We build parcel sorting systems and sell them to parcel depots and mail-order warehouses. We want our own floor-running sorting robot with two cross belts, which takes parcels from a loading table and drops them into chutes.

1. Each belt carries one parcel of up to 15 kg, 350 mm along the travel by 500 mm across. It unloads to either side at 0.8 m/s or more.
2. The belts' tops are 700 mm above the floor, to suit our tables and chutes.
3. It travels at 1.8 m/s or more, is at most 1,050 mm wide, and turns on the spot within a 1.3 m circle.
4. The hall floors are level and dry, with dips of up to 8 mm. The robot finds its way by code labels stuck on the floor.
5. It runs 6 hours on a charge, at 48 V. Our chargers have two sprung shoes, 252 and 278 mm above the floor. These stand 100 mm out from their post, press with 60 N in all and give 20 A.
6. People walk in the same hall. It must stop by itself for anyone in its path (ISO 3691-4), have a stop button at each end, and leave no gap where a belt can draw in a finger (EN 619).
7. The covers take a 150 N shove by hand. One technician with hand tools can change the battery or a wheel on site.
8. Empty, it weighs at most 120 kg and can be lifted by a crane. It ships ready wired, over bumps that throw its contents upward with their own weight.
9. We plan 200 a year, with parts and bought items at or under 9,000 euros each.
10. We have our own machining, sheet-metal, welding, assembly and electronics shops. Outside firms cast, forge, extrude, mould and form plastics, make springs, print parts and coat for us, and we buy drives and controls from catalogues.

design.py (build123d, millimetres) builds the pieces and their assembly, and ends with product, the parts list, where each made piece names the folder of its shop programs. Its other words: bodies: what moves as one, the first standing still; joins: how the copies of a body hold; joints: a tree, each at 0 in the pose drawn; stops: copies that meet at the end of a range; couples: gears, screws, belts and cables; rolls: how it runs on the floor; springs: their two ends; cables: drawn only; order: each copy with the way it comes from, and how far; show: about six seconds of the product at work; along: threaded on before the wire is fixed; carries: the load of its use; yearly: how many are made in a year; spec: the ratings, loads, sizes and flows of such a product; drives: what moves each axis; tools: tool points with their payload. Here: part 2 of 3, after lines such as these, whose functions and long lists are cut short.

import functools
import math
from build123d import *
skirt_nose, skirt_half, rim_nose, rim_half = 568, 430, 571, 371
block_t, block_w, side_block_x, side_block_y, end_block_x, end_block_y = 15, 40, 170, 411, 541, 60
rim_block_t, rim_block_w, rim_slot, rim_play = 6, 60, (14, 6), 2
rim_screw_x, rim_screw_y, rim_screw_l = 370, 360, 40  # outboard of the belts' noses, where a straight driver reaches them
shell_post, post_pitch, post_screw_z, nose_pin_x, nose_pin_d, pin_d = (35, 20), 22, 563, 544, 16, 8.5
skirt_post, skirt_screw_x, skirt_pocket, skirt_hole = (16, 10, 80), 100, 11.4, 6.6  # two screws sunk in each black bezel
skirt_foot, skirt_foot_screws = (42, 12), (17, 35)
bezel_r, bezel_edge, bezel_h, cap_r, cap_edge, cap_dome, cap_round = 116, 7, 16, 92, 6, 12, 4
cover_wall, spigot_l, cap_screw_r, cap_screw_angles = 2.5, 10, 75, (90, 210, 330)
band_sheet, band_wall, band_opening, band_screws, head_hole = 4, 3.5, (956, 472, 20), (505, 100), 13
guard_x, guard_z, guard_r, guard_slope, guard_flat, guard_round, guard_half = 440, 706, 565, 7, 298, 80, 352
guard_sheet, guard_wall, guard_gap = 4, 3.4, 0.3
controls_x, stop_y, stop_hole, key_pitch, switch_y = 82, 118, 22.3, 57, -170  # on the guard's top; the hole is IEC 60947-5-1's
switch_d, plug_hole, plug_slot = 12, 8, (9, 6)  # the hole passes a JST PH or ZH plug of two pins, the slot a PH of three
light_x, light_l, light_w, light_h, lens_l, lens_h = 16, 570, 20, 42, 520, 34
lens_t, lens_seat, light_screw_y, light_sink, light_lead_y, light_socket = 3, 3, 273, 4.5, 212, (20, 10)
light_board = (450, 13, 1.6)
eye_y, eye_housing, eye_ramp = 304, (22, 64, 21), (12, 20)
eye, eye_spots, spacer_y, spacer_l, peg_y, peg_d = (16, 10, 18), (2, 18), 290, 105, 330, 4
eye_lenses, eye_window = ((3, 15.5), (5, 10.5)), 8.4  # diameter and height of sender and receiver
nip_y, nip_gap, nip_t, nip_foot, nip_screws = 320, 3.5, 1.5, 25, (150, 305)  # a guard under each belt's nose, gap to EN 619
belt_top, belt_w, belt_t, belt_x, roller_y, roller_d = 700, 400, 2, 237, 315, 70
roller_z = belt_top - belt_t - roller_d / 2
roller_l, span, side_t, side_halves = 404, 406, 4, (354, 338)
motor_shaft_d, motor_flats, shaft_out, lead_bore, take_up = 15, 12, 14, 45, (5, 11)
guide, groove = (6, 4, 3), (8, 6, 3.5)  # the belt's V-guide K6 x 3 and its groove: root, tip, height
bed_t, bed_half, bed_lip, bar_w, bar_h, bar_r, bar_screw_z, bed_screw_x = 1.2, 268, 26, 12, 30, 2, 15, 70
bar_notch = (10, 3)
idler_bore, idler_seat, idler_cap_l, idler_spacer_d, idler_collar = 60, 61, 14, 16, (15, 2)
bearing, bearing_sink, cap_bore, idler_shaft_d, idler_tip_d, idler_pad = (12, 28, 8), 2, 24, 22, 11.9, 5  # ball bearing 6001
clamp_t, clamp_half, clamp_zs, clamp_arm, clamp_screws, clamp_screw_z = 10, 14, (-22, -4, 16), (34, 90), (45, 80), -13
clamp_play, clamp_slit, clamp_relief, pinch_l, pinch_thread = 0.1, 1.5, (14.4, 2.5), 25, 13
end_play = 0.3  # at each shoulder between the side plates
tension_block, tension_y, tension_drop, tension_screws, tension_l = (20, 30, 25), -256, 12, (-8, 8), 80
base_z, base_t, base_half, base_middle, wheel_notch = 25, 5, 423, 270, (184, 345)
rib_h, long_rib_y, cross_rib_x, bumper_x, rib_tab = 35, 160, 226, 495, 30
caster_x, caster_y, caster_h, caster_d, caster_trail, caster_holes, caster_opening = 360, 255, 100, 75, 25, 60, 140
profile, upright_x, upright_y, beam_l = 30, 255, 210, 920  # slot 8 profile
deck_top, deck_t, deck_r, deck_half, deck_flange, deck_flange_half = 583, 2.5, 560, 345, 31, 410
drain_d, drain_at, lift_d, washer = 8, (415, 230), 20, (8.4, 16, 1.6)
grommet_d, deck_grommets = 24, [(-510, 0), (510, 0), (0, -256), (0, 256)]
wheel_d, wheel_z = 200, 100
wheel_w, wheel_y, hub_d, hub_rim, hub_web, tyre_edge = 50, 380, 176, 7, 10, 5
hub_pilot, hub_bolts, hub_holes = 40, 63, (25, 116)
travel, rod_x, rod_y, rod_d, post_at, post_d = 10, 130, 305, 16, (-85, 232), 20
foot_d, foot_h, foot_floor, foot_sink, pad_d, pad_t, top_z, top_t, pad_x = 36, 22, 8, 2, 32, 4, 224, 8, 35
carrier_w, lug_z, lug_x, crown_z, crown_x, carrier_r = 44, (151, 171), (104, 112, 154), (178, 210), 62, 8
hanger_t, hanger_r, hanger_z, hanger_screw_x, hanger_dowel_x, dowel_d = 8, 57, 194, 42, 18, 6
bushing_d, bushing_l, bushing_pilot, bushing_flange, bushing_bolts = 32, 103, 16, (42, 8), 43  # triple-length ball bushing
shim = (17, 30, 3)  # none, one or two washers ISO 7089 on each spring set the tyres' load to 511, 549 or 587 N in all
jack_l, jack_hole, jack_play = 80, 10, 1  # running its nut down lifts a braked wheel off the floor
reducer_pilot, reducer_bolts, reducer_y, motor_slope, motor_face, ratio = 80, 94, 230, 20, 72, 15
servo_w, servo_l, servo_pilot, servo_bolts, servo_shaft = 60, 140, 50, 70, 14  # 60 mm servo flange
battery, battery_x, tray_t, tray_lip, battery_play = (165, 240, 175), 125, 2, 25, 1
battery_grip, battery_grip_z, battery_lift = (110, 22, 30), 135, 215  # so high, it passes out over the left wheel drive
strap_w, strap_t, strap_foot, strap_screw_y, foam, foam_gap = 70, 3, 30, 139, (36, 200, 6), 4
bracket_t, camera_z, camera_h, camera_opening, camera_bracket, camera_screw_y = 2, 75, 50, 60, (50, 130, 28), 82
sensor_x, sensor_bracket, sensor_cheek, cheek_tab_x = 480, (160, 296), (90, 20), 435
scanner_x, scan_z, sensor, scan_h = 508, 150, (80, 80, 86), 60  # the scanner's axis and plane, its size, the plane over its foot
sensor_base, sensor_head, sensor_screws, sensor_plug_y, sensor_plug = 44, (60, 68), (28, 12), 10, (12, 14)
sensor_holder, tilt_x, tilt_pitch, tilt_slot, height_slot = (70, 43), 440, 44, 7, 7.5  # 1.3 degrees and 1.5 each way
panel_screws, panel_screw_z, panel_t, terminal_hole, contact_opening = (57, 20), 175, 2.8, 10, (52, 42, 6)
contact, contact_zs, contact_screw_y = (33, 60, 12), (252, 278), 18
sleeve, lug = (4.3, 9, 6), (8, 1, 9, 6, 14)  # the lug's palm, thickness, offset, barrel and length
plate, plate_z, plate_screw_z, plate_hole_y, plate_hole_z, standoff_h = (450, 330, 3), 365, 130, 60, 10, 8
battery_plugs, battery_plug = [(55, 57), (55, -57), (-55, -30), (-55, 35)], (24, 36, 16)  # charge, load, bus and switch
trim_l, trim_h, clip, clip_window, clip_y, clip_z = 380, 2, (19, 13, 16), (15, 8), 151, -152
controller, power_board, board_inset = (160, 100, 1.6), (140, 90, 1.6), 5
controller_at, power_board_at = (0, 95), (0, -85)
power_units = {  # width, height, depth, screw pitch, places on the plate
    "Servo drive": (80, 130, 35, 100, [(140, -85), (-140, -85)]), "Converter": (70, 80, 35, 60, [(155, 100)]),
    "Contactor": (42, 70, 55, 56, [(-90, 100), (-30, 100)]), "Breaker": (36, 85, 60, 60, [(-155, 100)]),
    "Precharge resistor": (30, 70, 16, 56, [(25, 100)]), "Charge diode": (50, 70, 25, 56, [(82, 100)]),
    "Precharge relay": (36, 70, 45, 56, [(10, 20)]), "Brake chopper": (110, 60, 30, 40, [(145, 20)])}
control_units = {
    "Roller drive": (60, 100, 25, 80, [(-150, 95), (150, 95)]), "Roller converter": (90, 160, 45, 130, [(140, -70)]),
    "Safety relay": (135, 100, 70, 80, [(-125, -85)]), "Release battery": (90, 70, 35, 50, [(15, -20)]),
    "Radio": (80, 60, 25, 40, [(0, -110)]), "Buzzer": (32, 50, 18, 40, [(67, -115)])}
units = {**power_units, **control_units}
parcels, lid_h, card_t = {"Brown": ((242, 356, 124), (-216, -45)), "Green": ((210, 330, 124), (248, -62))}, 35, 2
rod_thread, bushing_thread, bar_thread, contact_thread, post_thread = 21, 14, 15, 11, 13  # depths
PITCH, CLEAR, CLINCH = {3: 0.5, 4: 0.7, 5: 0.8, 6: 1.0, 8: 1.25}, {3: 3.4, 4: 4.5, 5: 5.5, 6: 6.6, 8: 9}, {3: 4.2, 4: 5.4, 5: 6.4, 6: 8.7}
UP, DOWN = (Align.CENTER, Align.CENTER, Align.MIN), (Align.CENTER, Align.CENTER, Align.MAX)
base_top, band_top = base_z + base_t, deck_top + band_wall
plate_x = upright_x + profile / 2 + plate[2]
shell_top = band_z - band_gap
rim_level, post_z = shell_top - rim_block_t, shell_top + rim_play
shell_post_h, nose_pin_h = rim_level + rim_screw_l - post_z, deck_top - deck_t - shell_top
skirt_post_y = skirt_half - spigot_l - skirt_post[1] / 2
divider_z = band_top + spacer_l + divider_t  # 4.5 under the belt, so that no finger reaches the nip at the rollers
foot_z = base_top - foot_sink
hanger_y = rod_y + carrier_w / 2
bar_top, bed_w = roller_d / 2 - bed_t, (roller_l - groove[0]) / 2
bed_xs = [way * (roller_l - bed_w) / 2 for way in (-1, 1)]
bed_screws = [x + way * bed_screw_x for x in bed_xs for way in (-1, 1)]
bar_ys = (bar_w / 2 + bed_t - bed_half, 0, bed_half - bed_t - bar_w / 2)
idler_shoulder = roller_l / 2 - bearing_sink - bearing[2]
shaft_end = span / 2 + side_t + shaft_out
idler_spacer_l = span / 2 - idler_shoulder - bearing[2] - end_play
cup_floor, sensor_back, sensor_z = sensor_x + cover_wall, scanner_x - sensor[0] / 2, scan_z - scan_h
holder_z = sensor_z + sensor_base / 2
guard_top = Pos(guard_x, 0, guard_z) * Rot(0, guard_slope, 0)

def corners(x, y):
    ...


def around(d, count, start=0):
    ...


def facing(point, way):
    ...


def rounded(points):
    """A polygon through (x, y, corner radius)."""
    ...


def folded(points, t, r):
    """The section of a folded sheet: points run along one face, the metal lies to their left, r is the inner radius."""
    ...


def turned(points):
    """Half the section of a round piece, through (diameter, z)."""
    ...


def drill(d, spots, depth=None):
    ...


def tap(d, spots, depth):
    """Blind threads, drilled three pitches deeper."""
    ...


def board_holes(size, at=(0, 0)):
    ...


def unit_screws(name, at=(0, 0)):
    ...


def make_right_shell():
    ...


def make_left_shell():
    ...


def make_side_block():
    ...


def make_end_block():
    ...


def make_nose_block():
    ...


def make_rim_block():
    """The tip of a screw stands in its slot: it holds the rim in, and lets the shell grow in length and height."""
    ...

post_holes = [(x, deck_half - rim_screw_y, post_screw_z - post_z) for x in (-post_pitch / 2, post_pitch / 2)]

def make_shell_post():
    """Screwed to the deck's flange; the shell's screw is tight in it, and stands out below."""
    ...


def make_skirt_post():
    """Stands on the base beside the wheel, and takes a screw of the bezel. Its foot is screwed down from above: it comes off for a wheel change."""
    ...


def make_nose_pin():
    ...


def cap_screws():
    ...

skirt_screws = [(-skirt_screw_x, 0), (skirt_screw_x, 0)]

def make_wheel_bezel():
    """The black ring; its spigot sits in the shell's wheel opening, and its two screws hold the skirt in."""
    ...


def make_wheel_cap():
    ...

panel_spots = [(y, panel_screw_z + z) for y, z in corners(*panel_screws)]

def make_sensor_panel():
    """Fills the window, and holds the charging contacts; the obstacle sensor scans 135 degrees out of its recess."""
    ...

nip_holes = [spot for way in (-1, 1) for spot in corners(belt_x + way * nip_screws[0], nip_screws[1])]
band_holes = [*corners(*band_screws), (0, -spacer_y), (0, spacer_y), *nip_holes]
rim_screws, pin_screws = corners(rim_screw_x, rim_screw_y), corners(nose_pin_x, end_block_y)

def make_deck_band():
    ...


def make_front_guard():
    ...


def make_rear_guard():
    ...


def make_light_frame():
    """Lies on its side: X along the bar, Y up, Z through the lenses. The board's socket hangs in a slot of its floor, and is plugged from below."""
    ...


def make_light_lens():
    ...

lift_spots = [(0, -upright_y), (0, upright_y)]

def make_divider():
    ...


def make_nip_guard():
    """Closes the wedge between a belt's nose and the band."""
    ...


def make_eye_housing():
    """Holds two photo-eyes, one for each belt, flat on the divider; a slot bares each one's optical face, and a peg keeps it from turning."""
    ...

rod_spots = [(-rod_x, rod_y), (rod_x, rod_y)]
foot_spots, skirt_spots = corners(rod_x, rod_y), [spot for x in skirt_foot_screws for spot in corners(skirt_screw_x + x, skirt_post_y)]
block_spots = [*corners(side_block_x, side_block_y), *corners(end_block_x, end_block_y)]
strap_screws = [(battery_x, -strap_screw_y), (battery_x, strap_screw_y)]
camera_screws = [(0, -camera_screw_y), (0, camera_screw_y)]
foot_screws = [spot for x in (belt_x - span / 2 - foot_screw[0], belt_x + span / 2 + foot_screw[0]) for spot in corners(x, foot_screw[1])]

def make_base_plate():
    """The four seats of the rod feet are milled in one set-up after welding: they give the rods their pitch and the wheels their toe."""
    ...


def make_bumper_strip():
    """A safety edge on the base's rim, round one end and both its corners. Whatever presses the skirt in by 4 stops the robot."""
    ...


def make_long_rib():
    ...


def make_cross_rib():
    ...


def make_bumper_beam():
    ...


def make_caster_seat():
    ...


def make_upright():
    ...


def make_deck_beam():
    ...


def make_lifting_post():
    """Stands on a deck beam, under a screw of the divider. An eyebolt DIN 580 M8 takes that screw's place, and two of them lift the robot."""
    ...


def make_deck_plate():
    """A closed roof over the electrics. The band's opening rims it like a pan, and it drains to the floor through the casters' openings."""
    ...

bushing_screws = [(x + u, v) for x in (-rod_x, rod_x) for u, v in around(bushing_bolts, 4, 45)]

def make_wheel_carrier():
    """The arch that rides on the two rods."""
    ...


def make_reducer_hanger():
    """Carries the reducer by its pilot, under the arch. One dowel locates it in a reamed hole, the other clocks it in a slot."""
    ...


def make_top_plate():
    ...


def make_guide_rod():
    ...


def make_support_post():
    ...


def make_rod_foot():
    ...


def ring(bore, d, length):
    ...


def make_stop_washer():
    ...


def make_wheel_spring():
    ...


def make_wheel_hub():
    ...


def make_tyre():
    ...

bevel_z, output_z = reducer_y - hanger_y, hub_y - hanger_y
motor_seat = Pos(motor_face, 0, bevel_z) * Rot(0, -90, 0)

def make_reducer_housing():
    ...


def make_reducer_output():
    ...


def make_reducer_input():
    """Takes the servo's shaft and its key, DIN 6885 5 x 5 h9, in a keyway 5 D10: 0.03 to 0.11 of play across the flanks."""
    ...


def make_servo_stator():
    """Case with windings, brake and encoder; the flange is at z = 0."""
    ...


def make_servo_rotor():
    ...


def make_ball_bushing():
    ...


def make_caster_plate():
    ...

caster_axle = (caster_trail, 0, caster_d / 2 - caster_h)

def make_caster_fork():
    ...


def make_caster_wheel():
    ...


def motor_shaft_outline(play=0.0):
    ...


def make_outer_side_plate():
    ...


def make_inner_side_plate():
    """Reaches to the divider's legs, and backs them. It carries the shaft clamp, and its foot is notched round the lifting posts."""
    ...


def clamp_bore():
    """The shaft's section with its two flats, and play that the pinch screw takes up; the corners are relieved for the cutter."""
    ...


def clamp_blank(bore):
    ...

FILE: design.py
def make_shaft_clamp():
    """A slit collar that a screw draws shut on the flats of the motor roller's shaft; its arm takes the 7 N m to the side plate."""
    with BuildPart() as collar:
        add(clamp_blank(clamp_bore()))
        drill(CLEAR[5], [(x, clamp_screw_z) for x in clamp_screws])
        drill(CLEAR[5], [facing((-clamp_half, clamp_screw_z, clamp_t / 2), (-1, 0, 0))], clamp_half)
        tap(5, [facing((0, clamp_screw_z, clamp_t / 2), (-1, 0, 0))], clamp_slit / 2 + pinch_thread)
    return collar.part


def make_cross_bar():
    with BuildPart() as bar:
        with BuildSketch(Plane.YZ):
            RectangleRounded(bar_w, bar_h, bar_r)
        extrude(amount=span / 2, both=True)
        tap(5, [facing((x, 0, bar_screw_z - bar_top + bar_h / 2), (1, 0, 0)) for x in (-span / 2, span / 2)], bar_thread)
        drill(4, [facing((x, 0, 0), (0, 1, 0)) for x in bed_screws])
        with Locations((0, 0, bar_h / 2)):
            Box(bar_notch[0], bar_w, bar_notch[1], align=DOWN, mode=Mode.SUBTRACT)
    return bar.part


def make_slider_bed():
    """Two lie side by side, and the belt's guide runs between them."""
    with BuildPart() as bed:
        extrude(Plane.YZ * folded([(bed_half, -bed_lip), (bed_half, 0), (-bed_half, 0), (-bed_half, -bed_lip)], bed_t, bar_r),
                amount=bed_w / 2, both=True)
        drill(CLEAR[4], [facing((x, 0, -bed_t - bar_h / 2), (0, 1, 0)) for x in (-bed_screw_x, bed_screw_x)])
    return bed.part


tension_low = -tension_drop - 6


def make_tension_block():
    """The tension screw runs along Y through the origin."""
    with BuildPart() as block:
        with Locations((0, 0, tension_low)):
            Box(*tension_block, align=UP)
        drill(6, [facing((0, 0, 0), (0, 1, 0))])
        drill(4, [facing((0, y, -tension_drop), (1, 0, 0)) for y in tension_screws])
    return block.part


def groove_flank():
    """Diameter and z of a roller's groove, from its floor to its rim."""
    return [(roller_d - 2 * groove[2], groove[1] / 2), (roller_d, groove[0] / 2)]


def make_idler_tube():
    end = roller_l / 2
    half = [*groove_flank(), (roller_d, end), (idler_seat + 1, end), (idler_seat, end - 0.5), (idler_seat, end - idler_cap_l),
            (idler_bore, end - idler_cap_l)]
    with BuildPart() as tube:
        revolve(turned(half + [(d, -z) for d, z in reversed(half)]), Axis.Z)
    return tube.part


idler_cap_d, bearing_seat = idler_seat + 0.09, bearing[1] - 0.02  # both pressed in


def make_idler_cap():
    seat = idler_cap_l - bearing_sink - bearing[2]
    with BuildPart() as cap:
        revolve(turned([(cap_bore, 0), (idler_cap_d - 1, 0), (idler_cap_d, 0.5), (idler_cap_d, idler_cap_l), (bearing[1] + 1, idler_cap_l),
                        (bearing_seat, idler_cap_l - 0.5), (bearing_seat, seat), (cap_bore, seat)]), Axis.Z)
    return cap.part


def idler_shaft_end():
    """Diameter and z, from the tip to the shoulder behind the bearing."""
    seat, slip, shoulder = idler_shoulder + bearing[2], bearing[0] - 0.01, idler_shoulder - end_play  # the standing inner ring slides on, g6
    return [(idler_tip_d - 1, shaft_end), (idler_tip_d, shaft_end - 0.5), (idler_tip_d, seat + 0.5), (slip, seat), (slip, shoulder),
            (idler_collar[0], shoulder), (idler_collar[0], shoulder - idler_collar[1]), (idler_shaft_d, shoulder - idler_collar[1] - 2)]


def make_idler_shaft():
    """The belt's 640 N at each end tilts it 5 minutes of arc at the bearings; its collars touch the inner rings only."""
    half = [(0, shaft_end), *idler_shaft_end()]
    with BuildPart() as shaft:
        revolve(turned(half + [(d, -z) for d, z in reversed(half)]), Axis.Z)
        with Locations((0, idler_pad, shaft_end), (0, idler_pad, -shaft_end)):
            Box(20, 5, 2 * shaft_out - 2, align=(Align.CENTER, Align.MIN, Align.CENTER), mode=Mode.SUBTRACT)
    return shaft.part


def make_idler_spacer():
    return ring(bearing[0] + 0.1, idler_spacer_d, idler_spacer_l)


def make_roller_shaft():
    """The motor roller's fixed part: shaft, motor and gear."""
    with BuildPart() as shaft:
        extrude(Plane.YZ * motor_shaft_outline(), amount=shaft_end, both=True)
        Cylinder(10, span - 2 * end_play, rotation=(0, 90, 0))
        Cylinder(26, roller_l - 40.2, rotation=(0, 90, 0))
        drill(7, [facing((-shaft_end, 0, 0), (1, 0, 0))], lead_bore)
    return shaft.part


def make_roller_shell():
    half = [*groove_flank(), (roller_d, roller_l / 2), (20.06, roller_l / 2), (20.06, roller_l / 2 - 20), (roller_d - 10, roller_l / 2 - 20)]
    with BuildPart() as shell:
        revolve(Rot(0, 90, 0) * turned(half + [(d, -z) for d, z in reversed(half)]), Axis.X)
    return shell.part


def make_belt():
    """The V-guide welded inside it runs in the rollers' grooves, and keeps it on track both ways."""
    root, tip, high = guide
    with BuildPart() as belt:
        with BuildSketch(Plane.YZ):
            SlotCenterToCenter(2 * roller_y, roller_d + 2 * belt_t)
            SlotCenterToCenter(2 * roller_y, roller_d - 2 * high, mode=Mode.SUBTRACT)
        extrude(amount=belt_w / 2, both=True)
        for way in (-1, 1):
            for x, d in ((tip / 2, roller_d - 2 * high), (root / 2, roller_d), (belt_w, roller_d)):
                with BuildSketch(Plane.YZ.offset(way * x)):
                    SlotCenterToCenter(2 * roller_y, d)
            loft(ruled=True, mode=Mode.SUBTRACT)
    return belt.part


# ======================================================================== electrics
def top_hat(half, high, foot, t):
    """A bridge of sheet, half wide and high inside, with a foot at each side."""
    return Plane.YZ * folded([(-half - foot, 0), (-half, 0), (-half, high), (half, high), (half, 0), (half + foot, 0)], t, t)


def make_battery_tray():
    half = battery[0] / 2 + tray_t + battery_play
    with BuildPart() as tray:
        extrude(Plane.XZ * folded([(-half, tray_lip), (-half, 0), (half, 0), (half, tray_lip)], tray_t, tray_t),
                amount=battery[1] / 2 + strap_foot, both=True)
        drill(CLEAR[5], [(0, y) for _, y in strap_screws])
    return tray.part


def make_battery_strap():
    with BuildPart() as strap:
        extrude(top_hat(battery[1] / 2 + battery_play, battery[2] + foam_gap, strap_foot, strap_t), amount=strap_w / 2, both=True)
        drill(CLEAR[5], [(0, y) for _, y in strap_screws])
    return strap.part


def make_foam_pad():
    """Drawn as sold; the strap squeezes it by a third."""
    with BuildPart() as pad:
        Box(*foam, align=DOWN)
    return pad.part


def make_battery():
    with BuildPart() as pack:
        Box(*battery, align=UP)
        fillet(pack.edges(), 4)
        with Locations(*[(x, y, battery[2]) for x, y in battery_plugs]):
            Box(*battery_plug, align=UP)
        with Locations(*[(0, way * (battery[1] - battery_grip[1]) / 2, battery_grip_z) for way in (-1, 1)]):
            Box(*battery_grip, mode=Mode.SUBTRACT)
    return pack.part


def make_camera_bracket():
    wide, across, foot = camera_bracket
    with BuildPart() as bracket:
        extrude(top_hat(across / 2, camera_z + camera_h - base_top, foot, bracket_t), amount=wide / 2, both=True)
        drill(CLINCH[5], camera_screws)
        drill(CLEAR[4], [(0, -18), (0, 18)])
    return bracket.part


def make_code_camera():
    """Hangs from z = 0 and looks down through its ring light."""
    with BuildPart() as camera:
        Box(48, 48, 30, align=DOWN)
        revolve(turned([(0, -30), (30, -30), (30, -38), (58, -38), (58, -camera_h), (34, -camera_h), (24, 6 - camera_h), (0, 6 - camera_h)]), Axis.Z)
        with Locations((-29, 0, -15)):
            Cylinder(6, 10, rotation=(0, 90, 0))
        drill(4, [(0, -18), (0, 18)], 8)
    return camera.part


tilt_zs = (holder_z - tilt_pitch / 2, holder_z + tilt_pitch / 2)
sensor_holes = [(y, sensor_base / 2 + z) for y, z in corners(*sensor_screws)]


def channel(front, deep, wide):
    """The plan of a channel on end, open toward -X."""
    return folded([(front - deep, -wide / 2), (front, -wide / 2), (front, wide / 2), (front - deep, wide / 2)], plate[2], plate[2])


def make_sensor_bracket():
    """A channel on end, tabbed into the base. Its tapering cheeks take the push of the charger, and have a pivot and a slot for the scanner's tilt."""
    (wide, top), (foot, head), t = sensor_bracket, sensor_cheek, plate[2]
    side = rounded([(sensor_x - foot, base_top, 0), (sensor_x, base_top, 0), (sensor_x, top, 0), (sensor_x - head, top, 5),
                    (sensor_x - foot, base_top + 20, 10)])
    with BuildPart() as bracket:
        extrude(Pos(0, 0, base_z) * channel(sensor_x, foot, wide), amount=top - base_z)
        with BuildSketch(Plane.XZ):
            add(side)
            with Locations((cheek_tab_x, base_top)):
                Rectangle(rib_tab, 2 * base_t - 2)
            with Locations((tilt_x, tilt_zs[0])):
                Circle(CLEAR[5] / 2, mode=Mode.SUBTRACT)
            with Locations((tilt_x, tilt_zs[1])):
                SlotOverall(tilt_slot, CLEAR[5], mode=Mode.SUBTRACT)
        extrude(amount=wide, both=True, mode=Mode.INTERSECT)
        drill(CLINCH[4], [facing((sensor_x, y, z), (1, 0, 0)) for y, z in panel_spots])
        with BuildSketch(Plane.YZ.offset(sensor_x)):
            with Locations((0, sensor_z + sensor[2] / 2)):
                RectangleRounded(sensor[1] + 4, sensor[2] + 8, 2)
            with Locations((0, sum(contact_zs) / 2)):
                RectangleRounded(*contact_opening)
        extrude(amount=-t, mode=Mode.SUBTRACT)
    return bracket.part


def make_sensor_holder():
    """A cradle between the bracket's cheeks. Its slots set the scanner's height and roll."""
    high, deep = sensor_holder
    with BuildPart() as holder:
        extrude(Pos(0, 0, holder_z) * channel(sensor_back, deep, sensor_bracket[0] - 2 * plate[2]), amount=high / 2, both=True)
        drill(CLINCH[5], [facing((tilt_x, 0, z), (0, 1, 0)) for z in tilt_zs])
        with BuildSketch(Plane.YZ.offset(sensor_back)):
            with Locations(*[(y, sensor_z + z) for y, z in sensor_holes]):
                SlotOverall(height_slot, CLEAR[4], rotation=90)
            with Locations((0, holder_z)):
                SlotCenterToCenter(2 * sensor_plug_y, sensor_plug[0] + 8)
        extrude(amount=-plate[2], mode=Mode.SUBTRACT)
    return holder.part


def make_obstacle_sensor():
    """A laser scanner on its upright axis; it looks along +X. Its plane cuts the lying test piece of ISO 3691-4 in a chord of 173."""
    (deep, wide, high), (neck, head) = sensor, sensor_head
    with BuildPart() as scanner:
        with BuildSketch():
            add(rounded([(-deep / 2, -wide / 2, 3), (deep / 2, -wide / 2, 25), (deep / 2, wide / 2, 25), (-deep / 2, wide / 2, 3)]))
        extrude(amount=sensor_base)
        revolve(turned([(0, sensor_base), (neck, sensor_base), (head, high - 8), (head, high - 2), (head - 4, high), (0, high)]), Axis.Z)
        with Locations(*[facing((-deep / 2, y, sensor_base / 2), (-1, 0, 0)) for y in (-sensor_plug_y, sensor_plug_y)]):
            Cylinder(sensor_plug[0] / 2, sensor_plug[1], align=UP)
        drill(4, [facing((-deep / 2, y, z), (1, 0, 0)) for y, z in sensor_holes], 8)
    return scanner.part


def make_charging_contact():
    with BuildPart() as bar:
        Box(*contact, align=(Align.MIN, Align.CENTER, Align.CENTER))
        tap(4, [facing((0, y, 0), (1, 0, 0)) for y in (-contact_screw_y, 0, contact_screw_y)], contact_thread)
    return bar.part


def make_terminal_sleeve():
    """Brings a contact's copper out through the panel, so that the lug is clamped on metal only."""
    return ring(*sleeve)


def make_ring_lug():
    palm, t, reach, barrel, long = lug
    with BuildPart() as terminal:
        with BuildSketch():
            SlotCenterPoint((reach / 2, 0), (0, 0), palm)
            Circle(sleeve[0] / 2, mode=Mode.SUBTRACT)
        extrude(amount=t)
        with Locations((reach, 0)):
            Cylinder(barrel / 2, long, align=UP)
    return terminal.part


battery_grommets = [(-plate_hole_y, plate_hole_z), (plate_hole_y, plate_hole_z)]


def equipment_plate(names, board, at, grommets=()):
    with BuildPart() as sheet:
        with BuildSketch():
            RectangleRounded(*plate[:2], 8)
        extrude(amount=-plate[2])
        drill(CLEAR[5], corners(upright_y, plate_screw_z))
        drill(CLEAR[4], [screw for name in names for spot in units[name][4] for screw in unit_screws(name, spot)])
        drill(CLINCH[3], board_holes(board, at))
        for spot in grommets:
            drill(grommet_d, [spot])
    return sheet.part


def make_power_plate():
    return equipment_plate(power_units, power_board, power_board_at, battery_grommets)


def make_control_plate():
    return equipment_plate(control_units, controller, controller_at)


def bare_board(size):
    with BuildPart() as board:
        Box(*size, align=UP)
        drill(3.2, board_holes(size))
    return board.part


def make_controller_board():
    return bare_board(controller)


def make_power_board():
    return bare_board(power_board)


def make_light_board():
    with BuildPart() as board:
        Box(*light_board, align=UP)
    return board.part


def make_unit(name):
    """A bought device on its back, with a keyed socket near each end of its face."""
    wide, high, deep = units[name][:3]
    with BuildPart() as unit:
        with BuildSketch():
            RectangleRounded(wide, high, 3)
        extrude(amount=deep)
        if wide >= 60:
            with Locations((0, 0, deep)), GridLocations(8, 0, wide // 8 - 1, 1):
                Box(4, high - 44, 12, mode=Mode.SUBTRACT)
        with Locations((0, high / 2 - 10, deep), (0, 10 - high / 2, deep)):
            Box(wide - 12, 12, 8, align=UP)
        if name == "Breaker":
            with Locations((0, 0, deep)):
                Box(wide - 8, 10, 14, align=UP)  # its handle
        drill(4, unit_screws(name), 8)
    return unit.part


def make_stop_body():
    with BuildPart() as body:
        revolve(turned([(0, -42), (20, -42), (20, -16), (22, -16), (22, 0), (31, 0), (31, 7), (27, 10), (14.1, 10), (14.1, -9), (0, -9)]), Axis.Z)
    return body.part


def make_stop_head():
    with BuildPart() as head:
        revolve(turned([(0, -4), (14, -4), (14, 14), (32, 14), (32, 23), (0, 23)]), Axis.Z)
        fillet(head.edges().group_by(Axis.Z)[-1].filter_by(GeomType.CIRCLE), 6)
    return head.part


def make_key():
    with BuildPart() as key:
        with BuildSketch():
            RectangleRounded(11, 36, 3)
        extrude(amount=1.2)
    return key.part


def make_power_switch():
    with BuildPart() as switch:
        revolve(turned([(0, -18), (switch_d, -18), (switch_d, 0), (switch_d + 3, 0), (switch_d + 3, 3), (switch_d, 5), (0, 5)]), Axis.Z)
        with Locations((0, 0, 5)):
            Box(1.5, 6, 12, align=DOWN, mode=Mode.SUBTRACT)  # the keyway
    return switch.part


def make_photo_eye():
    with BuildPart() as body:
        Box(*eye, align=UP)
        for d, z in eye_lenses:
            drill(d, [facing((eye[0] / 2, 0, z), (1, 0, 0))], 0.5)
    return body.part


def make_grommet():
    with BuildPart() as bush:
        revolve(turned([(grommet_d - 4, -7), (grommet_d - 1, -7), (grommet_d + 1, -3), (grommet_d, -3), (grommet_d, 0), (grommet_d + 6, 0),
                        (grommet_d + 6, 2), (grommet_d - 4, 2)]), Axis.Z)
    return bush.part


def make_edge_trim():
    """Sits on a sheet's edge, which lies along X at the origin."""
    with BuildPart() as trim:
        with BuildSketch(Plane.YZ):
            with Locations((trim_h - 4, -plate[2] / 2)):
                RectangleRounded(8, plate[2] + 3, 1.4)
            Rectangle(6, plate[2], align=Align.MAX, mode=Mode.SUBTRACT)
        extrude(amount=trim_l / 2, both=True)
    return trim.part


def make_cable_clip():
    wide, high, long = clip  # its snap gate is drawn shut
    with BuildPart() as holder:
        with BuildSketch(Plane.XZ):
            Rectangle(wide, high, align=(Align.CENTER, Align.MAX))
            with Locations((0, -high / 2)):
                RectangleRounded(*clip_window, 2, mode=Mode.SUBTRACT)
        extrude(amount=long / 2, both=True)
    return holder.part


def make_box(size):
    with BuildPart() as box:
        Box(*size, align=UP)
        offset(amount=-card_t, openings=box.faces().sort_by(Axis.Z)[-1], kind=Kind.INTERSECTION)
    return box.part


def make_lid(size):
    return make_box((size[0] + 2 * card_t, size[1] + 2 * card_t, lid_h))


# ======================================================================== fasteners
def make_screw(kind, d, length):
    head, high = {"Cap": {4: (7, 4), 5: (8.5, 5), 6: (10, 6), 8: (13, 8)}, "Tapping": {2.9: (5.5, 2.4)},
                  "Button": {3: (5.7, 1.65), 4: (7.6, 2.2), 5: (9.5, 2.75), 6: (10.5, 3.3), 8: (14, 4.4)}}[kind][d]
    with BuildPart() as screw:
        Cylinder(head / 2, high, align=UP)
        fillet(screw.edges().sort_by(Axis.Z)[-1], high * (0.1 if kind == "Cap" else 0.7))
        Cylinder(d / 2, length, align=DOWN)
        with BuildSketch(Plane.XY.offset(high)):
            RegularPolygon(d * (0.4 if kind == "Cap" else 0.3), 6, major_radius=False)
        extrude(amount=-0.55 * high, mode=Mode.SUBTRACT)
    return screw.part


def make_hex_screw(d, flats, high, length):
    with BuildPart() as screw:
        with BuildSketch():
            RegularPolygon(flats / 2, 6, major_radius=False)
        extrude(amount=high)
        Cylinder(d / 2, length, align=DOWN)
    return screw.part


def make_clinch_nut(d):
    across, high = {4: (7.9, 2), 5: (8.7, 2), 6: (11, 4)}[d]
    with BuildPart() as nut:
        revolve(turned([(d, -0.9), (CLINCH[d], -0.9), (CLINCH[d], 0), (across, 0), (across, high), (d, high)]), Axis.Z)
    return nut.part


def make_nut(d, flats, high):
    with BuildPart() as nut:
        with BuildSketch():
            RegularPolygon(flats / 2, 6, major_radius=False)
        extrude(amount=high)
        Hole(d / 2)
    return nut.part


def make_slot_nut():
    with BuildPart() as nut:
        extrude(Plane.XZ * rounded([(-8, 0, 0), (-8, -2.2, 0), (-4.5, -5.7, 0), (4.5, -5.7, 0), (8, -2.2, 0), (8, 0, 0)]), amount=10, both=True)
        Hole(2.5)
    return nut.part


def make_hex_spacer():
    with BuildPart() as spacer:
        with BuildSketch():
            RegularPolygon(4, 6, major_radius=False)
        extrude(amount=spacer_l)
        Cylinder(2, 10, align=DOWN)
        drill(4, [(0, 0, spacer_l)], 10)
    return spacer.part


def make_dowel():
    with BuildPart() as pin:
        Cylinder(dowel_d / 2, 20, align=UP)
        chamfer(pin.edges().filter_by(GeomType.CIRCLE), 0.4)
    return pin.part


# ======================================================================== places, bodies and order of assembly
X, Y, Z = Vector(1, 0, 0), Vector(0, 1, 0), Vector(0, 0, 1)
HERE, ABOUT = Location(), Rot(0, 0, 180)
places, bodies, joins, order = {}, {"frame": []}, [], []
joints, stops, couples, springs, drives, wheels, tools = [], [], [], [], [], [], []


def point(at, *xyz):
    return [round(v, 3) for v in (at * Pos(*xyz)).position]


def way(at, direction):
    return [round(v, 6) for v in (at * Pos(direction)).position - at.position]


def put(name, *spots, body="frame"):
    """Places copies of a piece, and gives their names."""
    names = [f"{name}-{len(places.setdefault(name, [])) + k + 1}" for k in range(len(spots))]
    places[name] += spots
    bodies.setdefault(body, []).extend(names)
    return names


def step(names, at, direction, distance):
    return {"put": names, "from": way(at, direction), "travel": distance}


def group(name, steps, at, direction, distance):
    return [{"group": name, "steps": steps}, step(["@" + name], at, direction, distance)]


def join(names, other, how):
    joins.extend([name, other[0], how] for name in names)


def fasten(name, at, spots, direction, body="frame"):
    """Screws or nuts that bear on the spots and come from that direction."""
    return step(put(name, *[at * facing(spot, direction) for spot in spots], body=body), at, direction, 70)


def clinch(d, sheet, at, spots, direction):
    nuts = fasten(f"Clinch nut M{d}", at, spots, direction)
    join(nuts["put"], sheet, "press")
    return {**nuts, "travel": 10}


def level(spots, z):
    return [(x, y, z) for x, y in spots]


def fit_base():
    base = put("Base plate", Pos(0, 0, base_z))
    long_ribs = put("Long rib", *[Pos(0, y, base_top) * Rot(90, 0, 0) for y in (-long_rib_y, long_rib_y)])
    across = lambda x: [Pos(side * x, 0, base_top) * Rot(0, 0, 90) * Rot(90, 0, 0) for side in (-1, 1)]
    cross_ribs = put("Cross rib", *across(cross_rib_x)) + put("Bumper beam", *across(bumper_x))
    spots = [Pos(x, y) for x, y in corners(caster_x, caster_y)]
    seats = put("Caster seat", *[at * Pos(0, 0, base_top) for at in spots])
    bracket = put("Sensor bracket", ABOUT)
    join(long_ribs + cross_ribs + seats + bracket, base, "weld")  # TIG stitch welds
    order.extend([{"put": base}, step(long_ribs, HERE, Z, 50), step(cross_ribs, HERE, Z, 50), step(seats + bracket, HERE, Z, 50),
                  clinch(5, base, HERE, level(strap_screws + block_spots + skirt_spots, base_z), -Z),
                  clinch(4, bracket, ABOUT, [(sensor_x - plate[2], y, z) for y, z in panel_spots], -X),
                  fasten("Cap screw M5x8", HERE, level(block_spots, base_top), Z)])  # their heads are the pins that locate the shells
    for turn in (ABOUT, HERE):
        edge = put("Bumper strip", turn * Pos(0, 0, base_z + base_t / 2))
        join(edge, base, "glue")
        order.append(step(edge, turn, X, 280))
    holes = corners(caster_holes / 2, caster_holes / 2)
    for k, (spot, seat) in enumerate(zip(spots, seats), 1):
        at, fork, wheel = spot * Pos(0, 0, caster_h), f"caster fork {k}", f"caster wheel {k}"
        tyre = put("Caster wheel", at * Pos(caster_axle) * Rot(-90, 0, 0), body=wheel)
        order.extend([clinch(6, [seat], at, level(holes, base_t), Z),
                      step(put("Caster plate", at) + put("Caster fork", at, body=fork) + tyre, at, -Z, 90),
                      fasten("Button screw M6x12", at, level(holes, -3), -Z)])
        joints.append({"name": f"caster swivel {k}", "type": "hinge", "on": "frame", "moves": fork, "at": point(at, 0, 0, -12), "axis": [0, 0, 1]})
        joints.append({"name": wheel, "type": "hinge", "on": fork, "moves": wheel, "at": point(at, *caster_axle), "axis": [0, 1, 0]})
        wheels.append([wheel, tyre[0]])


def fit_wheel_drive(side, at):
    """Both sides take the same unit, turned half round."""
    carrier, wheel, rotor = f"{side} carrier", f"{side} wheel", f"{side} rotor"
    hanger_at = at * Plane((0, hanger_y, wheel_z), x_dir=-X, z_dir=Y).location
    reducer_at = hanger_at * Rot(0, 0, 180 - motor_slope)
    motor_at, hub_at = reducer_at * motor_seat * Rot(0, 0, 180), reducer_at * Pos(0, 0, output_z)
    arch = put("Wheel carrier", at * Pos(0, rod_y), body=carrier)
    bushings = put("Ball bushing", *[at * Pos(x, y, lug_z[0]) for x, y in rod_spots], body=carrier)
    row = hanger_z - wheel_z
    dowels = put("Dowel", *[hanger_at * Pos(x, row, -13) for x in (-hanger_dowel_x, hanger_dowel_x)], body=carrier)
    output, gear = put("Reducer output", reducer_at, body=wheel), put("Reducer input", motor_at, body=rotor)
    stator, shaft = put("Servo stator", motor_at, body=carrier), put("Servo rotor", motor_at, body=rotor)
    hub, tyre = put("Wheel hub", hub_at, body=wheel), put("Tyre", hub_at, body=wheel)
    join(dowels, arch, "press")
    join(tyre, hub, "overmould")
    unit = [{"put": arch}, step(bushings, at, -Z, 30),
            fasten("Cap screw M5x20", at * Pos(0, rod_y), level(bushing_screws, lug_z[0] - bushing_flange[1]), -Z, carrier),
            {**fasten(f"Hex screw M8x{jack_l}", at, [(0, rod_y, crown_z[0])], -Z, carrier), "travel": jack_l + 30},
            step(dowels, at, Y, 30), step(put("Reducer hanger", hanger_at, body=carrier), at, Y, 20),
            fasten("Cap screw M8x25", hanger_at, [(x, row, hanger_t) for x in (-hanger_screw_x, hanger_screw_x)], Z, carrier),
            step(put("Reducer housing", reducer_at, body=carrier) + output + gear, at, -Y, 100),
            fasten("Cap screw M6x20", reducer_at, level(around(reducer_bolts, 4, 45), hanger_t), Z, carrier),
            step(stator + shaft, motor_at, -Z, 50), fasten("Cap screw M5x16", motor_at, level(around(servo_bolts, 4, 45), -8), -Z, carrier)]
    posts = [at * Pos(x, skirt_post_y, base_top) * turn for x, turn in ((skirt_screw_x, HERE), (-skirt_screw_x, ABOUT))]
    on_rods = lambda z: [at * Pos(x, y, z) for x, y in rod_spots]
    feet, rods = put("Rod foot", *on_rods(foot_z)), put("Guide rod", *on_rods(foot_z + foot_floor))
    washers = put("Stop washer", *on_rods(foot_z + foot_h))
    coils, top = put("Wheel spring", *on_rods(lug_z[1])), put("Top plate", at * Pos(0, 0, top_z))
    pads = put("Stop washer", *[at * Pos(x, rod_y, top_z - pad_t) for x in (-pad_x, pad_x)])
    join(pads, top, "glue")
    for washer, foot in zip(washers, feet):
        join([washer], [foot], "glue")
    order.extend([step(feet, at, Z, 50), step(rods, at, Z, 50), fasten("Button screw M8x30", at, level(rod_spots, base_z), -Z),
                  step(washers, at, Z, 190),
                  step(put("Support post", at * Pos(*post_at, base_top)), at, Z, 50), fasten("Button screw M8x20", at, [(*post_at, base_z)], -Z),
                  *group(f"{side} drive", unit, at, Z, 230), step(coils, at, Z, 80), step(put("Spring shim", *on_rods(top_z - shim[2])), at, Z, 20),
                  *group(f"{side} top plate", [{"put": top}, step(pads, at, -Z, 10)], at, Z, 40),
                  fasten("Cap screw M8x25", at, level([*rod_spots, post_at], top_z + top_t), Z),  # tightened last, where the bushings have set the rods
                  fasten("Jack nut", at, [(0, rod_y, top_z + top_t + travel + jack_play)], Z, carrier),
                  *group(f"{side} tyred hub", [{"put": hub}, {"put": tyre, "in_place": "poured"}], at, Y, 100),
                  fasten("Cap screw M6x20", hub_at, level(around(hub_bolts, 6), hub_web), Z, wheel),
                  step(put("Skirt post", *posts), at, Z, 50),
                  fasten("Cap screw M5x20", at, [(x, y, base_top + skirt_foot[1]) for x, y in skirt_spots if y > 0], Z)])
    joints.extend([{"name": f"{side} suspension", "type": "slide", "on": "frame", "moves": carrier, "at": point(at, 0, rod_y, lug_z[0]),
                    "axis": [0, 0, 1], "range": [-travel, travel]},
                   {"name": wheel, "type": "hinge", "on": carrier, "moves": wheel, "at": point(at, 0, wheel_y, wheel_z), "axis": [0, 1, 0]},
                   {"name": rotor, "type": "hinge", "on": carrier, "moves": rotor, "at": point(motor_at, 0, 0, 0), "axis": way(motor_at, Z)}])
    stops.extend([{"joint": f"{side} suspension", "at": -travel, "between": [bushings[0], washers[0]]},
                  {"joint": f"{side} suspension", "at": travel, "between": [arch[0], pads[0]]}])
    springs.extend({"copy": coil, "from": [carrier, point(at, x, y, lug_z[1])], "to": ["frame", point(at, x, y, top_z - shim[2])]}
                   for coil, (x, y) in zip(coils, rod_spots))
    couples.append({"follows": rotor, "drive": wheel, "ratio": ratio * way(at, Y)[1], "between": gear + output, "unit": True})
    drives.append({"joint": wheel, "by": stator + shaft, "rated": 17, "peak": 50, "speed": 1200, "brake": True})  # 1.27 N m x 15 x 0.9, at 3000 rpm
    wheels.insert(0, [wheel, tyre[0]])
    return motor_at


lug_places = [ABOUT * Plane((cup_floor - sleeve[2], 0, z), x_dir=Y * side, z_dir=-X).location for z, side in zip(contact_zs, (1, -1))]

def fit_floor_equipment():
    bracket_at, camera_top = Pos(0, 0, base_top), camera_z + camera_h
    bracket = put("Camera bracket", bracket_at)
    order.extend([*group("camera", [{"put": bracket}, clinch(5, bracket, bracket_at, level(camera_screws, bracket_t), Z),
                                    step(put("Code camera", Pos(0, 0, camera_top)), HERE, -Z, 110),
                                    fasten("Button screw M4x8", HERE, level([(0, -18), (0, 18)], camera_top + bracket_t), Z)], HERE, Z, 220),
                  fasten("Button screw M5x10", HERE, level(camera_screws, base_z), -Z)])
    order.append(step(put("Battery tray", Pos(battery_x, 0, base_top)), HERE, Z, 220))
    at, cheek = ABOUT, sensor_bracket[0] / 2
    holder, on_cheek = put("Sensor holder", at), lambda y: [(tilt_x, y, z) for z in tilt_zs]
    scanner = [{"put": holder}, *[clinch(5, holder, at, on_cheek(side * (cheek - 2 * plate[2])), Y * -side) for side in (-1, 1)],
               step(put("Obstacle sensor", at * Pos(scanner_x, 0, sensor_z)), at, X, 60),
               fasten("Button screw M4x8", at, [(sensor_back - plate[2], y, sensor_z + z) for y, z in sensor_holes], -X)]
    panel = [{"put": put("Sensor panel", at)}, step(put("Charging contact", *[at * Pos(cup_floor, 0, z) for z in contact_zs]), at, X, 40),
             fasten("Cap screw M4x12", at, [(sensor_x, y, z) for y in (-contact_screw_y, contact_screw_y) for z in contact_zs], -X),
             step(put("Terminal sleeve", *[spot * Pos(0, 0, -sleeve[2]) for spot in lug_places]), at, -X, 20),
             step(put("Ring lug", *lug_places), at, -X, 20),
             fasten("Button screw M4x16", at, [(cup_floor - sleeve[2] - lug[1], 0, z) for z in contact_zs], -X)]
    order.extend([*group("scanner", scanner, at, -X, 170),
                  *[fasten("Button screw M5x10", at, on_cheek(side * cheek), Y * side) for side in (-1, 1)],  # tightened with the plane set level
                  *group("panel", panel, at, X, 80), fasten("Button screw M4x10", at, [(cup_floor, y, z) for y, z in panel_spots], X)])


def fit_battery():
    """Pack and strap go into the wired robot, and come out of it, over the left wheel drive and under the harness."""
    at, way_out = Pos(battery_x, 0, base_top + tray_t), [[0, 0, battery_lift], [0, -skirt_half - battery[1], 0]]
    strap, pad = put("Battery strap", at), put("Foam pad", at * Pos(0, 0, battery[2] + foam_gap))
    join(pad, strap, "glue")
    order.extend([{"put": put("Battery", at), "path": way_out},
                  {"group": "strap", "steps": [{"put": strap}, step(pad, HERE, -Z, 190)]}, {"put": ["@strap"], "path": way_out},
                  fasten("Button screw M5x12", HERE, level(strap_screws, base_top + tray_t + strap_t), Z)])


def plate_place(end):
    return end * Plane((plate_x, 0, plate_z), x_dir=Y, z_dir=X).location


def fit_equipment_plate(name, end, names, board, size, board_at):
    at, back = plate_place(end), -plate[2]
    sheet, holes = put(name, at), board_holes(size, board_at)
    standoffs, trim = put("Standoff", *[at * Pos(x, y, back) for x, y in holes]), put("Edge trim", at * Pos(0, plate[1] / 2))
    holder = put("Cable clip", at * Pos(clip_y, clip_z, back))  # it ends the free loops of one motor's leads
    join(standoffs, sheet, "press")
    join(trim, sheet, "clamp")
    join(holder, sheet, "glue")
    steps = [{"put": sheet}, step(standoffs, at, -Z, 15), step(trim, at, Y, 15), step(holder, at, -Z, 15)]
    if end == HERE:
        grommets = put("Grommet", *[at * Pos(spot) for spot in battery_grommets])
        join(grommets, sheet, "snap")
        steps.append(step(grommets, at, Z, 15))
    for unit in names:
        steps += [step(put(unit, *[at * Pos(*spot) for spot in units[unit][4]]), at, Z, 30),
                  fasten("Button screw M4x8", at, [(x, y, back) for spot in units[unit][4] for x, y in unit_screws(unit, spot)], -Z)]
    steps += [step(put(board, at * Pos(*board_at, back + standoff_h)), at, Z, 30),
              fasten("Button screw M3x6", at, level(holes, back + standoff_h + size[2]), Z)]
    spots = corners(upright_y, plate_screw_z)
    nuts = put("Slot nut", *[at * Pos(x, y, back - 2.2) for x, y in spots])
    order.extend([step(nuts[0::2], HERE, Z, 340), step(nuts[1::2], HERE, Z, 80), *group(name.lower(), steps, at, Z, 90),
                  fasten("Button screw M5x10", at, level(spots, 0), Z)])


def fit_upper_frame():
    spots, under = corners(upright_x, upright_y), deck_top - deck_t
    order.extend([step(put("Upright", *[Pos(x, y, base_top) for x, y in spots]), HERE, Z, 250),
                  fasten("Button screw M8x20", HERE, level(spots, base_z), -Z)])
    fit_equipment_plate("Power plate", HERE, power_units, "Power board", power_board, power_board_at)
    fit_equipment_plate("Control plate", ABOUT, control_units, "Controller board", controller, controller_at)
    deck, grommets = put("Deck plate", Pos(0, 0, deck_top)), put("Grommet", *[Pos(x, y, deck_top) for x, y in deck_grommets])
    join(grommets, deck, "snap")
    steps = [{"put": deck}, clinch(5, deck, HERE, level(foot_screws, under), -Z), clinch(4, deck, HERE, level(band_holes, under), -Z),
             step(grommets, HERE, Z, 15),
             step(put("Nose pin", *[Pos(x, y, shell_top) for x, y in pin_screws]), HERE, -Z, 40),
             fasten("Button screw M5x12", HERE, level(pin_screws, deck_top), Z)]
    for turn in (HERE, ABOUT):
        posts = [(x, y, post_z) for x, y in rim_screws if y > 0]
        steps += [step(put("Shell post", *[turn * Pos(spot) for spot in posts]), turn, Y, 20),
                  fasten("Button screw M5x12", turn, [Vector(spot) + hole - Y * deck_t for spot in posts for hole in post_holes], -Y)]
    order.extend([step(put("Deck beam", *[Pos(0, y, under - profile / 2) for y in (-upright_y, upright_y)]), HERE, Z, 40),
                  *group("deck", steps, HERE, Z, 60), fasten("Cap screw M8x50", HERE, level(spots, deck_top), Z),
                  step(put("Lifting post", *[Pos(x, y, deck_top) for x, y in lift_spots]), HERE, Z, 30),
                  fasten("Washer M8", HERE, level(lift_spots, under - profile), -Z),
                  fasten("Cap screw M8x50", HERE, level(lift_spots, under - profile - washer[2]), -Z)])


def fit_shell(name, at):
    """A half slides in under the band onto six pins, and rests on the base. Two screws hold its skirt and two its rim;
    a straight driver reaches all four on the finished robot."""
    shell = put(name, HERE)
    at_ends = lambda x, z, t: (at * Pos(x, end_block_y, z), at * Pos(-x, end_block_y, z + t) * Rot(0, 180, 0))
    low = put("Side block", *[at * Pos(x, side_block_y, base_top) for x in (-side_block_x, side_block_x)])
    low += put("End block", *at_ends(end_block_x, base_top, block_t))
    screws = [(x, y) for x, y in rim_screws if y > 0]
    noses, rims = put("Nose block", *at_ends(nose_pin_x, rim_level, rim_block_t)), put("Rim block", *[at * Pos(x, y, rim_level) for x, y in screws])
    bezel_at = at * Plane((0, skirt_half, wheel_z), x_dir=-X, z_dir=Y).location
    bezel = put("Wheel bezel", bezel_at)
    join(low + noses + rims + bezel, shell, "glue")
    cover = [{"put": bezel}, step(put("Wheel cap", bezel_at * Pos(0, 0, bezel_h)), at, Y, 20),
             fasten("Tapping screw 2.9x9.5", bezel_at, level(cap_screws(), bezel_h - cover_wall), -Z)]
    steps = [{"put": shell}, step(low, at, -Z, 40), step(noses + rims, at, Z, 20),
             *group(f"{name.lower()} wheel cover", cover, at, Y, 30)]
    order.extend([*group(name.lower(), steps, at, Y, 450), fasten("Button screw M5x12", bezel_at, level(skirt_screws, cover_wall - spigot_l), Z),
                  fasten(f"Cap screw M5x{rim_screw_l}", at, level(screws, post_z + shell_post_h), Z)])


def fit_belt_module(end, turn):
    """Both ends take the same module, turned half round."""
    at, roller, idler, half = turn * Pos(belt_x, 0, roller_z), f"{end} roller", f"{end} idler", span / 2
    idler_ends = [at * Pos(0, -roller_y) * Rot(0, angle, 0) for angle in (90, -90)]
    tube, shaft = put("Idler tube", idler_ends[0], body=idler), put("Idler shaft", idler_ends[0])
    idler_steps = [{"put": tube}, step(shaft, at, X, 450)]
    for tip in idler_ends:
        cap = put("Idler cap", tip * Pos(0, 0, roller_l / 2 - idler_cap_l), body=idler)
        bearing_at = tip * Pos(0, 0, idler_shoulder)
        inner, outer = put("Bearing inner ring", bearing_at), put("Bearing outer ring", bearing_at, body=idler)
        join(cap, tube, "press")
        join(outer, cap, "press")
        idler_steps += [step(cap, tip, Z, 45), step(inner + outer, tip, Z, 40),
                        step(put("Idler spacer", tip * Pos(0, 0, idler_shoulder + bearing[2])), tip, Z, 30)]
    bars = put("Cross bar", *[at * Pos(0, y, bar_top - bar_h / 2) for y in bar_ys])
    axle, drum = put("Roller shaft", at * Pos(0, roller_y)), put("Roller shell", at * Pos(0, roller_y), body=roller)
    belt, plates, tighten = put("Belt", at), [], []
    for name, out in (("Inner side plate", -1), ("Outer side plate", 1)):
        side, x = put(name, at * Pos(out * half, 0)), out * (half + side_t + tension_block[0] / 2)
        steps = [{"put": side}, step(put("Tension block", at * Pos(x, tension_y)), at, X * out, 20),
                 fasten("Button screw M4x16", at, [(out * half, tension_y + y, -tension_drop) for y in tension_screws], X * -out)]
        if out > 0:
            steps.append(clinch(4, side, turn * guard_top, [(light_x, y, -guard_wall - side_t) for y in (-light_screw_y, light_screw_y)], -Z))
        else:
            steps.append(clinch(5, side, at, [(-half, roller_y - y, clamp_screw_z) for y in clamp_screws], X))
        plates.append([*group(f"{end} {name.lower()}", steps, at, X * out, 40),
                       fasten("Button screw M5x16", at, [(out * (half + side_t), y, bar_screw_z) for y in bar_ys], X * out)])
        tighten += [fasten("Lock nut M6", at, [(x, tension_y + tension_block[1] / 2, 0)], Y),
                    {**fasten(f"Hex screw M6x{tension_l}", at, [(x, idler_pad - roller_y + tension_l, 0)], Y), "travel": tension_l + 10}]
    clamp_at = at * Plane((-half - side_t, roller_y, 0), x_dir=-Y, z_dir=-X).location
    collar = put("Shaft clamp", clamp_at)
    join(collar, axle, "clamp")
    pinch = [step(collar, clamp_at, Z, 30), fasten("Button screw M5x16", clamp_at, [(x, clamp_screw_z, clamp_t) for x in clamp_screws], Z),
             fasten(f"Cap screw M5x{pinch_l}", clamp_at, [(-clamp_half, clamp_screw_z, clamp_t / 2)], -X)]
    module = [{"put": put("Slider bed", *[at * Pos(x, 0, roller_d / 2) for x in bed_xs])}, step(bars, at, -Z, 40),
              *[fasten("Button screw M4x10", at, [(x, out * bed_half, bar_top - bar_h / 2) for x in bed_screws], Y * out)
                for out in (-1, 1)],
              *plates[0], step(axle + drum, at, X, 460), *group(idler, idler_steps, at, X, 460), step(belt, at, X, 440), *plates[1],
              *tighten, *pinch]
    order.extend([*group(f"{end} belt module", module, at, Z, 140),
                  fasten("Button screw M5x12", turn, [(x, y, deck_top + side_t) for x, y in foot_screws if x > 0], Z)])
    joints.extend({"name": name, "type": "hinge", "on": "frame", "moves": name, "at": point(at, 0, y, 0), "axis": [1, 0, 0]}
                  for name, y in ((roller, roller_y), (idler, -roller_y)))
    couples.append({"follows": idler, "drive": roller, "between": tube + drum, "belt": belt[0]})
    drives.append({"joint": roller, "by": axle + drum, "rated": 3, "peak": 7, "speed": 1550})  # 100 W; the belt runs at 1 m/s
    tools.append({"on": belt[0], "at": point(turn, belt_x, 0, belt_top), "payload_kg": 15})
    return belt


def fit_guard(end, turn):
    at, under = turn * guard_top, -guard_wall
    cover, stop_at = put(f"{end.title()} guard", turn), at * Pos(controls_x, stop_y)
    keys = put("Key", *[at * Pos(controls_x, k * key_pitch) for k in (-1, 0, 1)])
    join(keys, cover, "glue")  # self-adhesive membrane keys
    button = put("Stop body", stop_at) + put("Stop head", stop_at, body=f"{end} stop")
    joints.append({"name": f"{end} stop", "type": "slide", "on": "frame", "moves": f"{end} stop", "at": point(stop_at, 0, 0, 0),
                   "axis": way(at, Z), "range": [-4, 0], "holds_by": button})
    stops.append({"joint": f"{end} stop", "at": -4, "between": button})
    steps = [{"put": cover}, step(keys, at, Z, 10), step(button, at, Z, 60), fasten("Stop nut", stop_at, [(0, 0, under)], -Z)]
    if end == "front":
        switch_at = at * Pos(controls_x - 10, switch_y)
        steps += [step(put("Power switch", switch_at), at, Z, 30), fasten("Switch nut", switch_at, [(0, 0, under)], -Z)]
    bar_at = at * Plane((light_x, 0, light_h / 2), x_dir=Y, z_dir=X).location
    frame, board = put("Light frame", bar_at), put("Light board", at * Pos(light_x, 0, (light_h - lens_h) / 2 + lens_seat) * Rot(0, 0, 90))
    lenses = put("Light lens", bar_at * Pos(0, 0, light_w / 2 - lens_t), bar_at * Pos(0, 0, -light_w / 2))
    join(lenses + board, frame, "glue")  # the board on thermal tape
    light = [{"put": frame}, {"put": board, "path": [way(at, Z * light_socket[1]), way(at, X * 30)]},
             step(lenses[:1], at, X, 10), step(lenses[1:], at, -X, 10)]
    order.extend([*group(f"{end} guard", steps, at, Z - X * math.tan(math.radians(guard_slope)), 140), *group(f"{end} light", light, at, Z, 30),
                  fasten("Cap screw M4x50", at, [(light_x, y, light_h - light_sink) for y in (-light_screw_y, light_screw_y)], Z)])


def fit_divider():
    order.extend([step(put("Hex spacer", *[Pos(0, y, band_top) for y in (-spacer_y, spacer_y)]), HERE, Z, 130),
                  step(put("Divider", Pos(0, 0, divider_z)), HERE, Z, 120), fasten("Button screw M8x20", HERE, level(lift_spots, divider_z), Z)])
    for turn in (HERE, ABOUT):
        at = turn * Pos(0, eye_y, divider_z)
        order.extend([step(put("Photo-eye", *[at * Pos(0, y) * Rot(0, 0, angle) for y, angle in zip(eye_spots, (0, 180))]), at, Z, 30),
                      step(put("Eye housing", at), at, Z, 30),
                      fasten("Cap screw M4x25", at, [(0, spacer_y - eye_y, eye_housing[2] - light_sink)], Z)])


def load_parcel(colour, name):
    size, (x, y) = parcels[colour]
    box = put(f"{colour} box", Pos(x, y, belt_top), body=name)
    lid = put(f"{colour} lid", Pos(x, y, belt_top + size[2] + card_t) * Rot(180, 0, 0), body=name)
    join(lid, box, "rests")
    order.extend([step(box, HERE, Z, 60), step(lid, HERE, Z, 50)])
    joints.append({"name": name, "type": "slide", "on": "frame", "moves": name, "at": [x, y, belt_top], "axis": [0, 1, 0],
                   "range": [-roller_y, roller_y], "loose": True})  # the belt carries it by friction


fit_base()
motor_places = {"right": fit_wheel_drive("right", HERE), "left": fit_wheel_drive("left", ABOUT)}
fit_floor_equipment()
fit_upper_frame()
order += [step(put("Deck band", HERE), HERE, Z, 60), fasten("Button screw M4x10", HERE, level(corners(*band_screws), band_top), Z),
          step(put("Nip guard", *[turn * Pos(x, 0, band_top) for turn in (HERE, ABOUT) for x in (-belt_x, belt_x)]), HERE, Z, 40),
          fasten("Button screw M4x10", HERE, level(nip_holes, band_top + nip_t), Z)]
belts = fit_belt_module("front", ABOUT) + fit_belt_module("rear", HERE)
fit_divider()
fit_guard("front", ABOUT)
fit_guard("rear", HERE)
fit_battery()
fit_shell("Right shell", HERE)
fit_shell("Left shell", ABOUT)
load_parcel("Brown", "front parcel")
load_parcel("Green", "rear parcel")


def copies(name, piece):
    return [at * piece for at in places[name]]


if __name__ == "__main__":
    assembly = Compound(children=[
        *copies("Base plate", make_base_plate()),  # Base plate
        *copies("Long rib", make_long_rib()),  # Long rib
        *copies("Cross rib", make_cross_rib()),  # Cross rib
        *copies("Bumper beam", make_bumper_beam()),  # Bumper beam
        *copies("Caster seat", make_caster_seat()),  # Caster seat
        *copies("Sensor bracket", make_sensor_bracket()),  # Sensor bracket
        *copies("Skirt post", make_skirt_post()),  # Skirt post
        *copies("Bumper strip", make_bumper_strip()),  # Bumper strip
        *copies("Caster wheel", make_caster_wheel()),  # Caster wheel
        *copies("Caster plate", make_caster_plate()),  # Caster plate
        *copies("Caster fork", make_caster_fork()),  # Caster fork
        *copies("Wheel carrier", make_wheel_carrier()),  # Wheel carrier
        *copies("Ball bushing", make_ball_bushing()),  # Ball bushing
        *copies("Reducer output", make_reducer_output()),  # Reducer output
        *copies("Reducer input", make_reducer_input()),  # Reducer input
        *copies("Servo stator", make_servo_stator()),  # Servo stator
        *copies("Servo rotor", make_servo_rotor()),  # Servo rotor
        *copies("Wheel hub", make_wheel_hub()),  # Wheel hub
        *copies("Tyre", make_tyre()),  # Tyre
        *copies("Reducer hanger", make_reducer_hanger()),  # Reducer hanger
        *copies("Reducer housing", make_reducer_housing()),  # Reducer housing
        *copies("Rod foot", make_rod_foot()),  # Rod foot
        *copies("Guide rod", make_guide_rod()),  # Guide rod
        *copies("Stop washer", make_stop_washer()),  # Stop washer
        *copies("Wheel spring", make_wheel_spring()),  # Wheel spring
        *copies("Spring shim", ring(*shim)),  # Spring shim
        *copies("Top plate", make_top_plate()),  # Top plate
        *copies("Support post", make_support_post()),  # Support post
        *copies("Camera bracket", make_camera_bracket()),  # Camera bracket
        *copies("Code camera", make_code_camera()),  # Code camera
        *copies("Battery strap", make_battery_strap()),  # Battery strap
        *copies("Foam pad", make_foam_pad()),  # Foam pad
        *copies("Battery tray", make_battery_tray()),  # Battery tray
        *copies("Battery", make_battery()),  # Battery
        *copies("Sensor panel", make_sensor_panel()),  # Sensor panel
        *copies("Charging contact", make_charging_contact()),  # Charging contact
        *copies("Terminal sleeve", make_terminal_sleeve()),  # Terminal sleeve
        *copies("Ring lug", make_ring_lug()),  # Ring lug
        *copies("Sensor holder", make_sensor_holder()),  # Sensor holder
        *copies("Obstacle sensor", make_obstacle_sensor()),  # Obstacle sensor
        *copies("Upright", make_upright()),  # Upright
        *copies("Power plate", make_power_plate()),  # Power plate
        *copies("Edge trim", make_edge_trim()),  # Edge trim
        *copies("Grommet", make_grommet()),  # Grommet
        *copies("Cable clip", make_cable_clip()),  # Cable clip
        *copies("Servo drive", make_unit("Servo drive")),  # Servo drive
        *copies("Converter", make_unit("Converter")),  # Converter
        *copies("Contactor", make_unit("Contactor")),  # Contactor
        *copies("Breaker", make_unit("Breaker")),  # Breaker
        *copies("Precharge resistor", make_unit("Precharge resistor")),  # Precharge resistor
        *copies("Precharge relay", make_unit("Precharge relay")),  # Precharge relay
        *copies("Charge diode", make_unit("Charge diode")),  # Charge diode
        *copies("Brake chopper", make_unit("Brake chopper")),  # Brake chopper
        *copies("Power board", make_power_board()),  # Power board
        *copies("Control plate", make_control_plate()),  # Control plate
        *copies("Roller drive", make_unit("Roller drive")),  # Roller drive
        *copies("Roller converter", make_unit("Roller converter")),  # Roller converter
        *copies("Safety relay", make_unit("Safety relay")),  # Safety relay
        *copies("Release battery", make_unit("Release battery")),  # Release battery
        *copies("Radio", make_unit("Radio")),  # Radio
        *copies("Buzzer", make_unit("Buzzer")),  # Buzzer
        *copies("Controller board", make_controller_board()),  # Controller board
        *copies("Deck plate", make_deck_plate()),  # Deck plate
        *copies("Shell post", make_shell_post()),  # Shell post
        *copies("Nose pin", make_nose_pin()),  # Nose pin
        *copies("Deck beam", make_deck_beam()),  # Deck beam
        *copies("Lifting post", make_lifting_post()),  # Lifting post
        *copies("Deck band", make_deck_band()),  # Deck band
        *copies("Nip guard", make_nip_guard()),  # Nip guard
        *copies("Right shell", make_right_shell()),  # Right shell
        *copies("Side block", make_side_block()),  # Side block
        *copies("End block", make_end_block()),  # End block
        *copies("Nose block", make_nose_block()),  # Nose block
        *copies("Rim block", make_rim_block()),  # Rim block
        *copies("Wheel bezel", make_wheel_bezel()),  # Wheel bezel
        *copies("Wheel cap", make_wheel_cap()),  # Wheel cap
        *copies("Left shell", make_left_shell()),  # Left shell
        *copies("Idler tube", make_idler_tube()),  # Idler tube
        *copies("Idler shaft", make_idler_shaft()),  # Idler shaft
        *copies("Idler cap", make_idler_cap()),  # Idler cap
        *copies("Bearing inner ring", ring(bearing[0], 17.1, bearing[2])),  # Bearing inner ring
        *copies("Bearing outer ring", ring(17.7, bearing[1], bearing[2])),  # Bearing outer ring
        *copies("Idler spacer", make_idler_spacer()),  # Idler spacer
        *copies("Cross bar", make_cross_bar()),  # Cross bar
        *copies("Roller shaft", make_roller_shaft()),  # Roller shaft
        *copies("Roller shell", make_roller_shell()),  # Roller shell
        *copies("Shaft clamp", make_shaft_clamp()),  # Shaft clamp
        *copies("Belt", make_belt()),  # Belt
        *copies("Inner side plate", make_inner_side_plate()),  # Inner side plate
        *copies("Tension block", make_tension_block()),  # Tension block
        *copies("Outer side plate", make_outer_side_plate()),  # Outer side plate
        *copies("Slider bed", make_slider_bed()),  # Slider bed
        *copies("Hex spacer", make_hex_spacer()),  # Hex spacer
        *copies("Divider", make_divider()),  # Divider
        *copies("Photo-eye", make_photo_eye()),  # Photo-eye
        *copies("Eye housing", make_eye_housing()),  # Eye housing
        *copies("Front guard", make_front_guard()),  # Front guard
        *copies("Key", make_key()),  # Key
        *copies("Stop body", make_stop_body()),  # Stop body
        *copies("Stop head", make_stop_head()),  # Stop head
        *copies("Power switch", make_power_switch()),  # Power switch
        *copies("Light frame", make_light_frame()),  # Light frame
        *copies("Light board", make_light_board()),  # Light board
        *copies("Light lens", make_light_lens()),  # Light lens
        *copies("Rear guard", make_rear_guard()),  # Rear guard
        *copies("Brown box", make_box(parcels["Brown"][0])),  # Brown box
        *copies("Brown lid", make_lid(parcels["Brown"][0])),  # Brown lid
        *copies("Green box", make_box(parcels["Green"][0])),  # Green box
        *copies("Green lid", make_lid(parcels["Green"][0])),  # Green lid
        *copies("Button screw M3x6", make_screw("Button", 3, 6)),  # Button screw M3x6
        *copies("Button screw M4x10", make_screw("Button", 4, 10)),  # Button screw M4x10
        *copies("Button screw M4x16", make_screw("Button", 4, 16)),  # Button screw M4x16
        *copies("Button screw M4x8", make_screw("Button", 4, 8)),  # Button screw M4x8
        *copies("Button screw M5x10", make_screw("Button", 5, 10)),  # Button screw M5x10
        *copies("Button screw M5x12", make_screw("Button", 5, 12)),  # Button screw M5x12
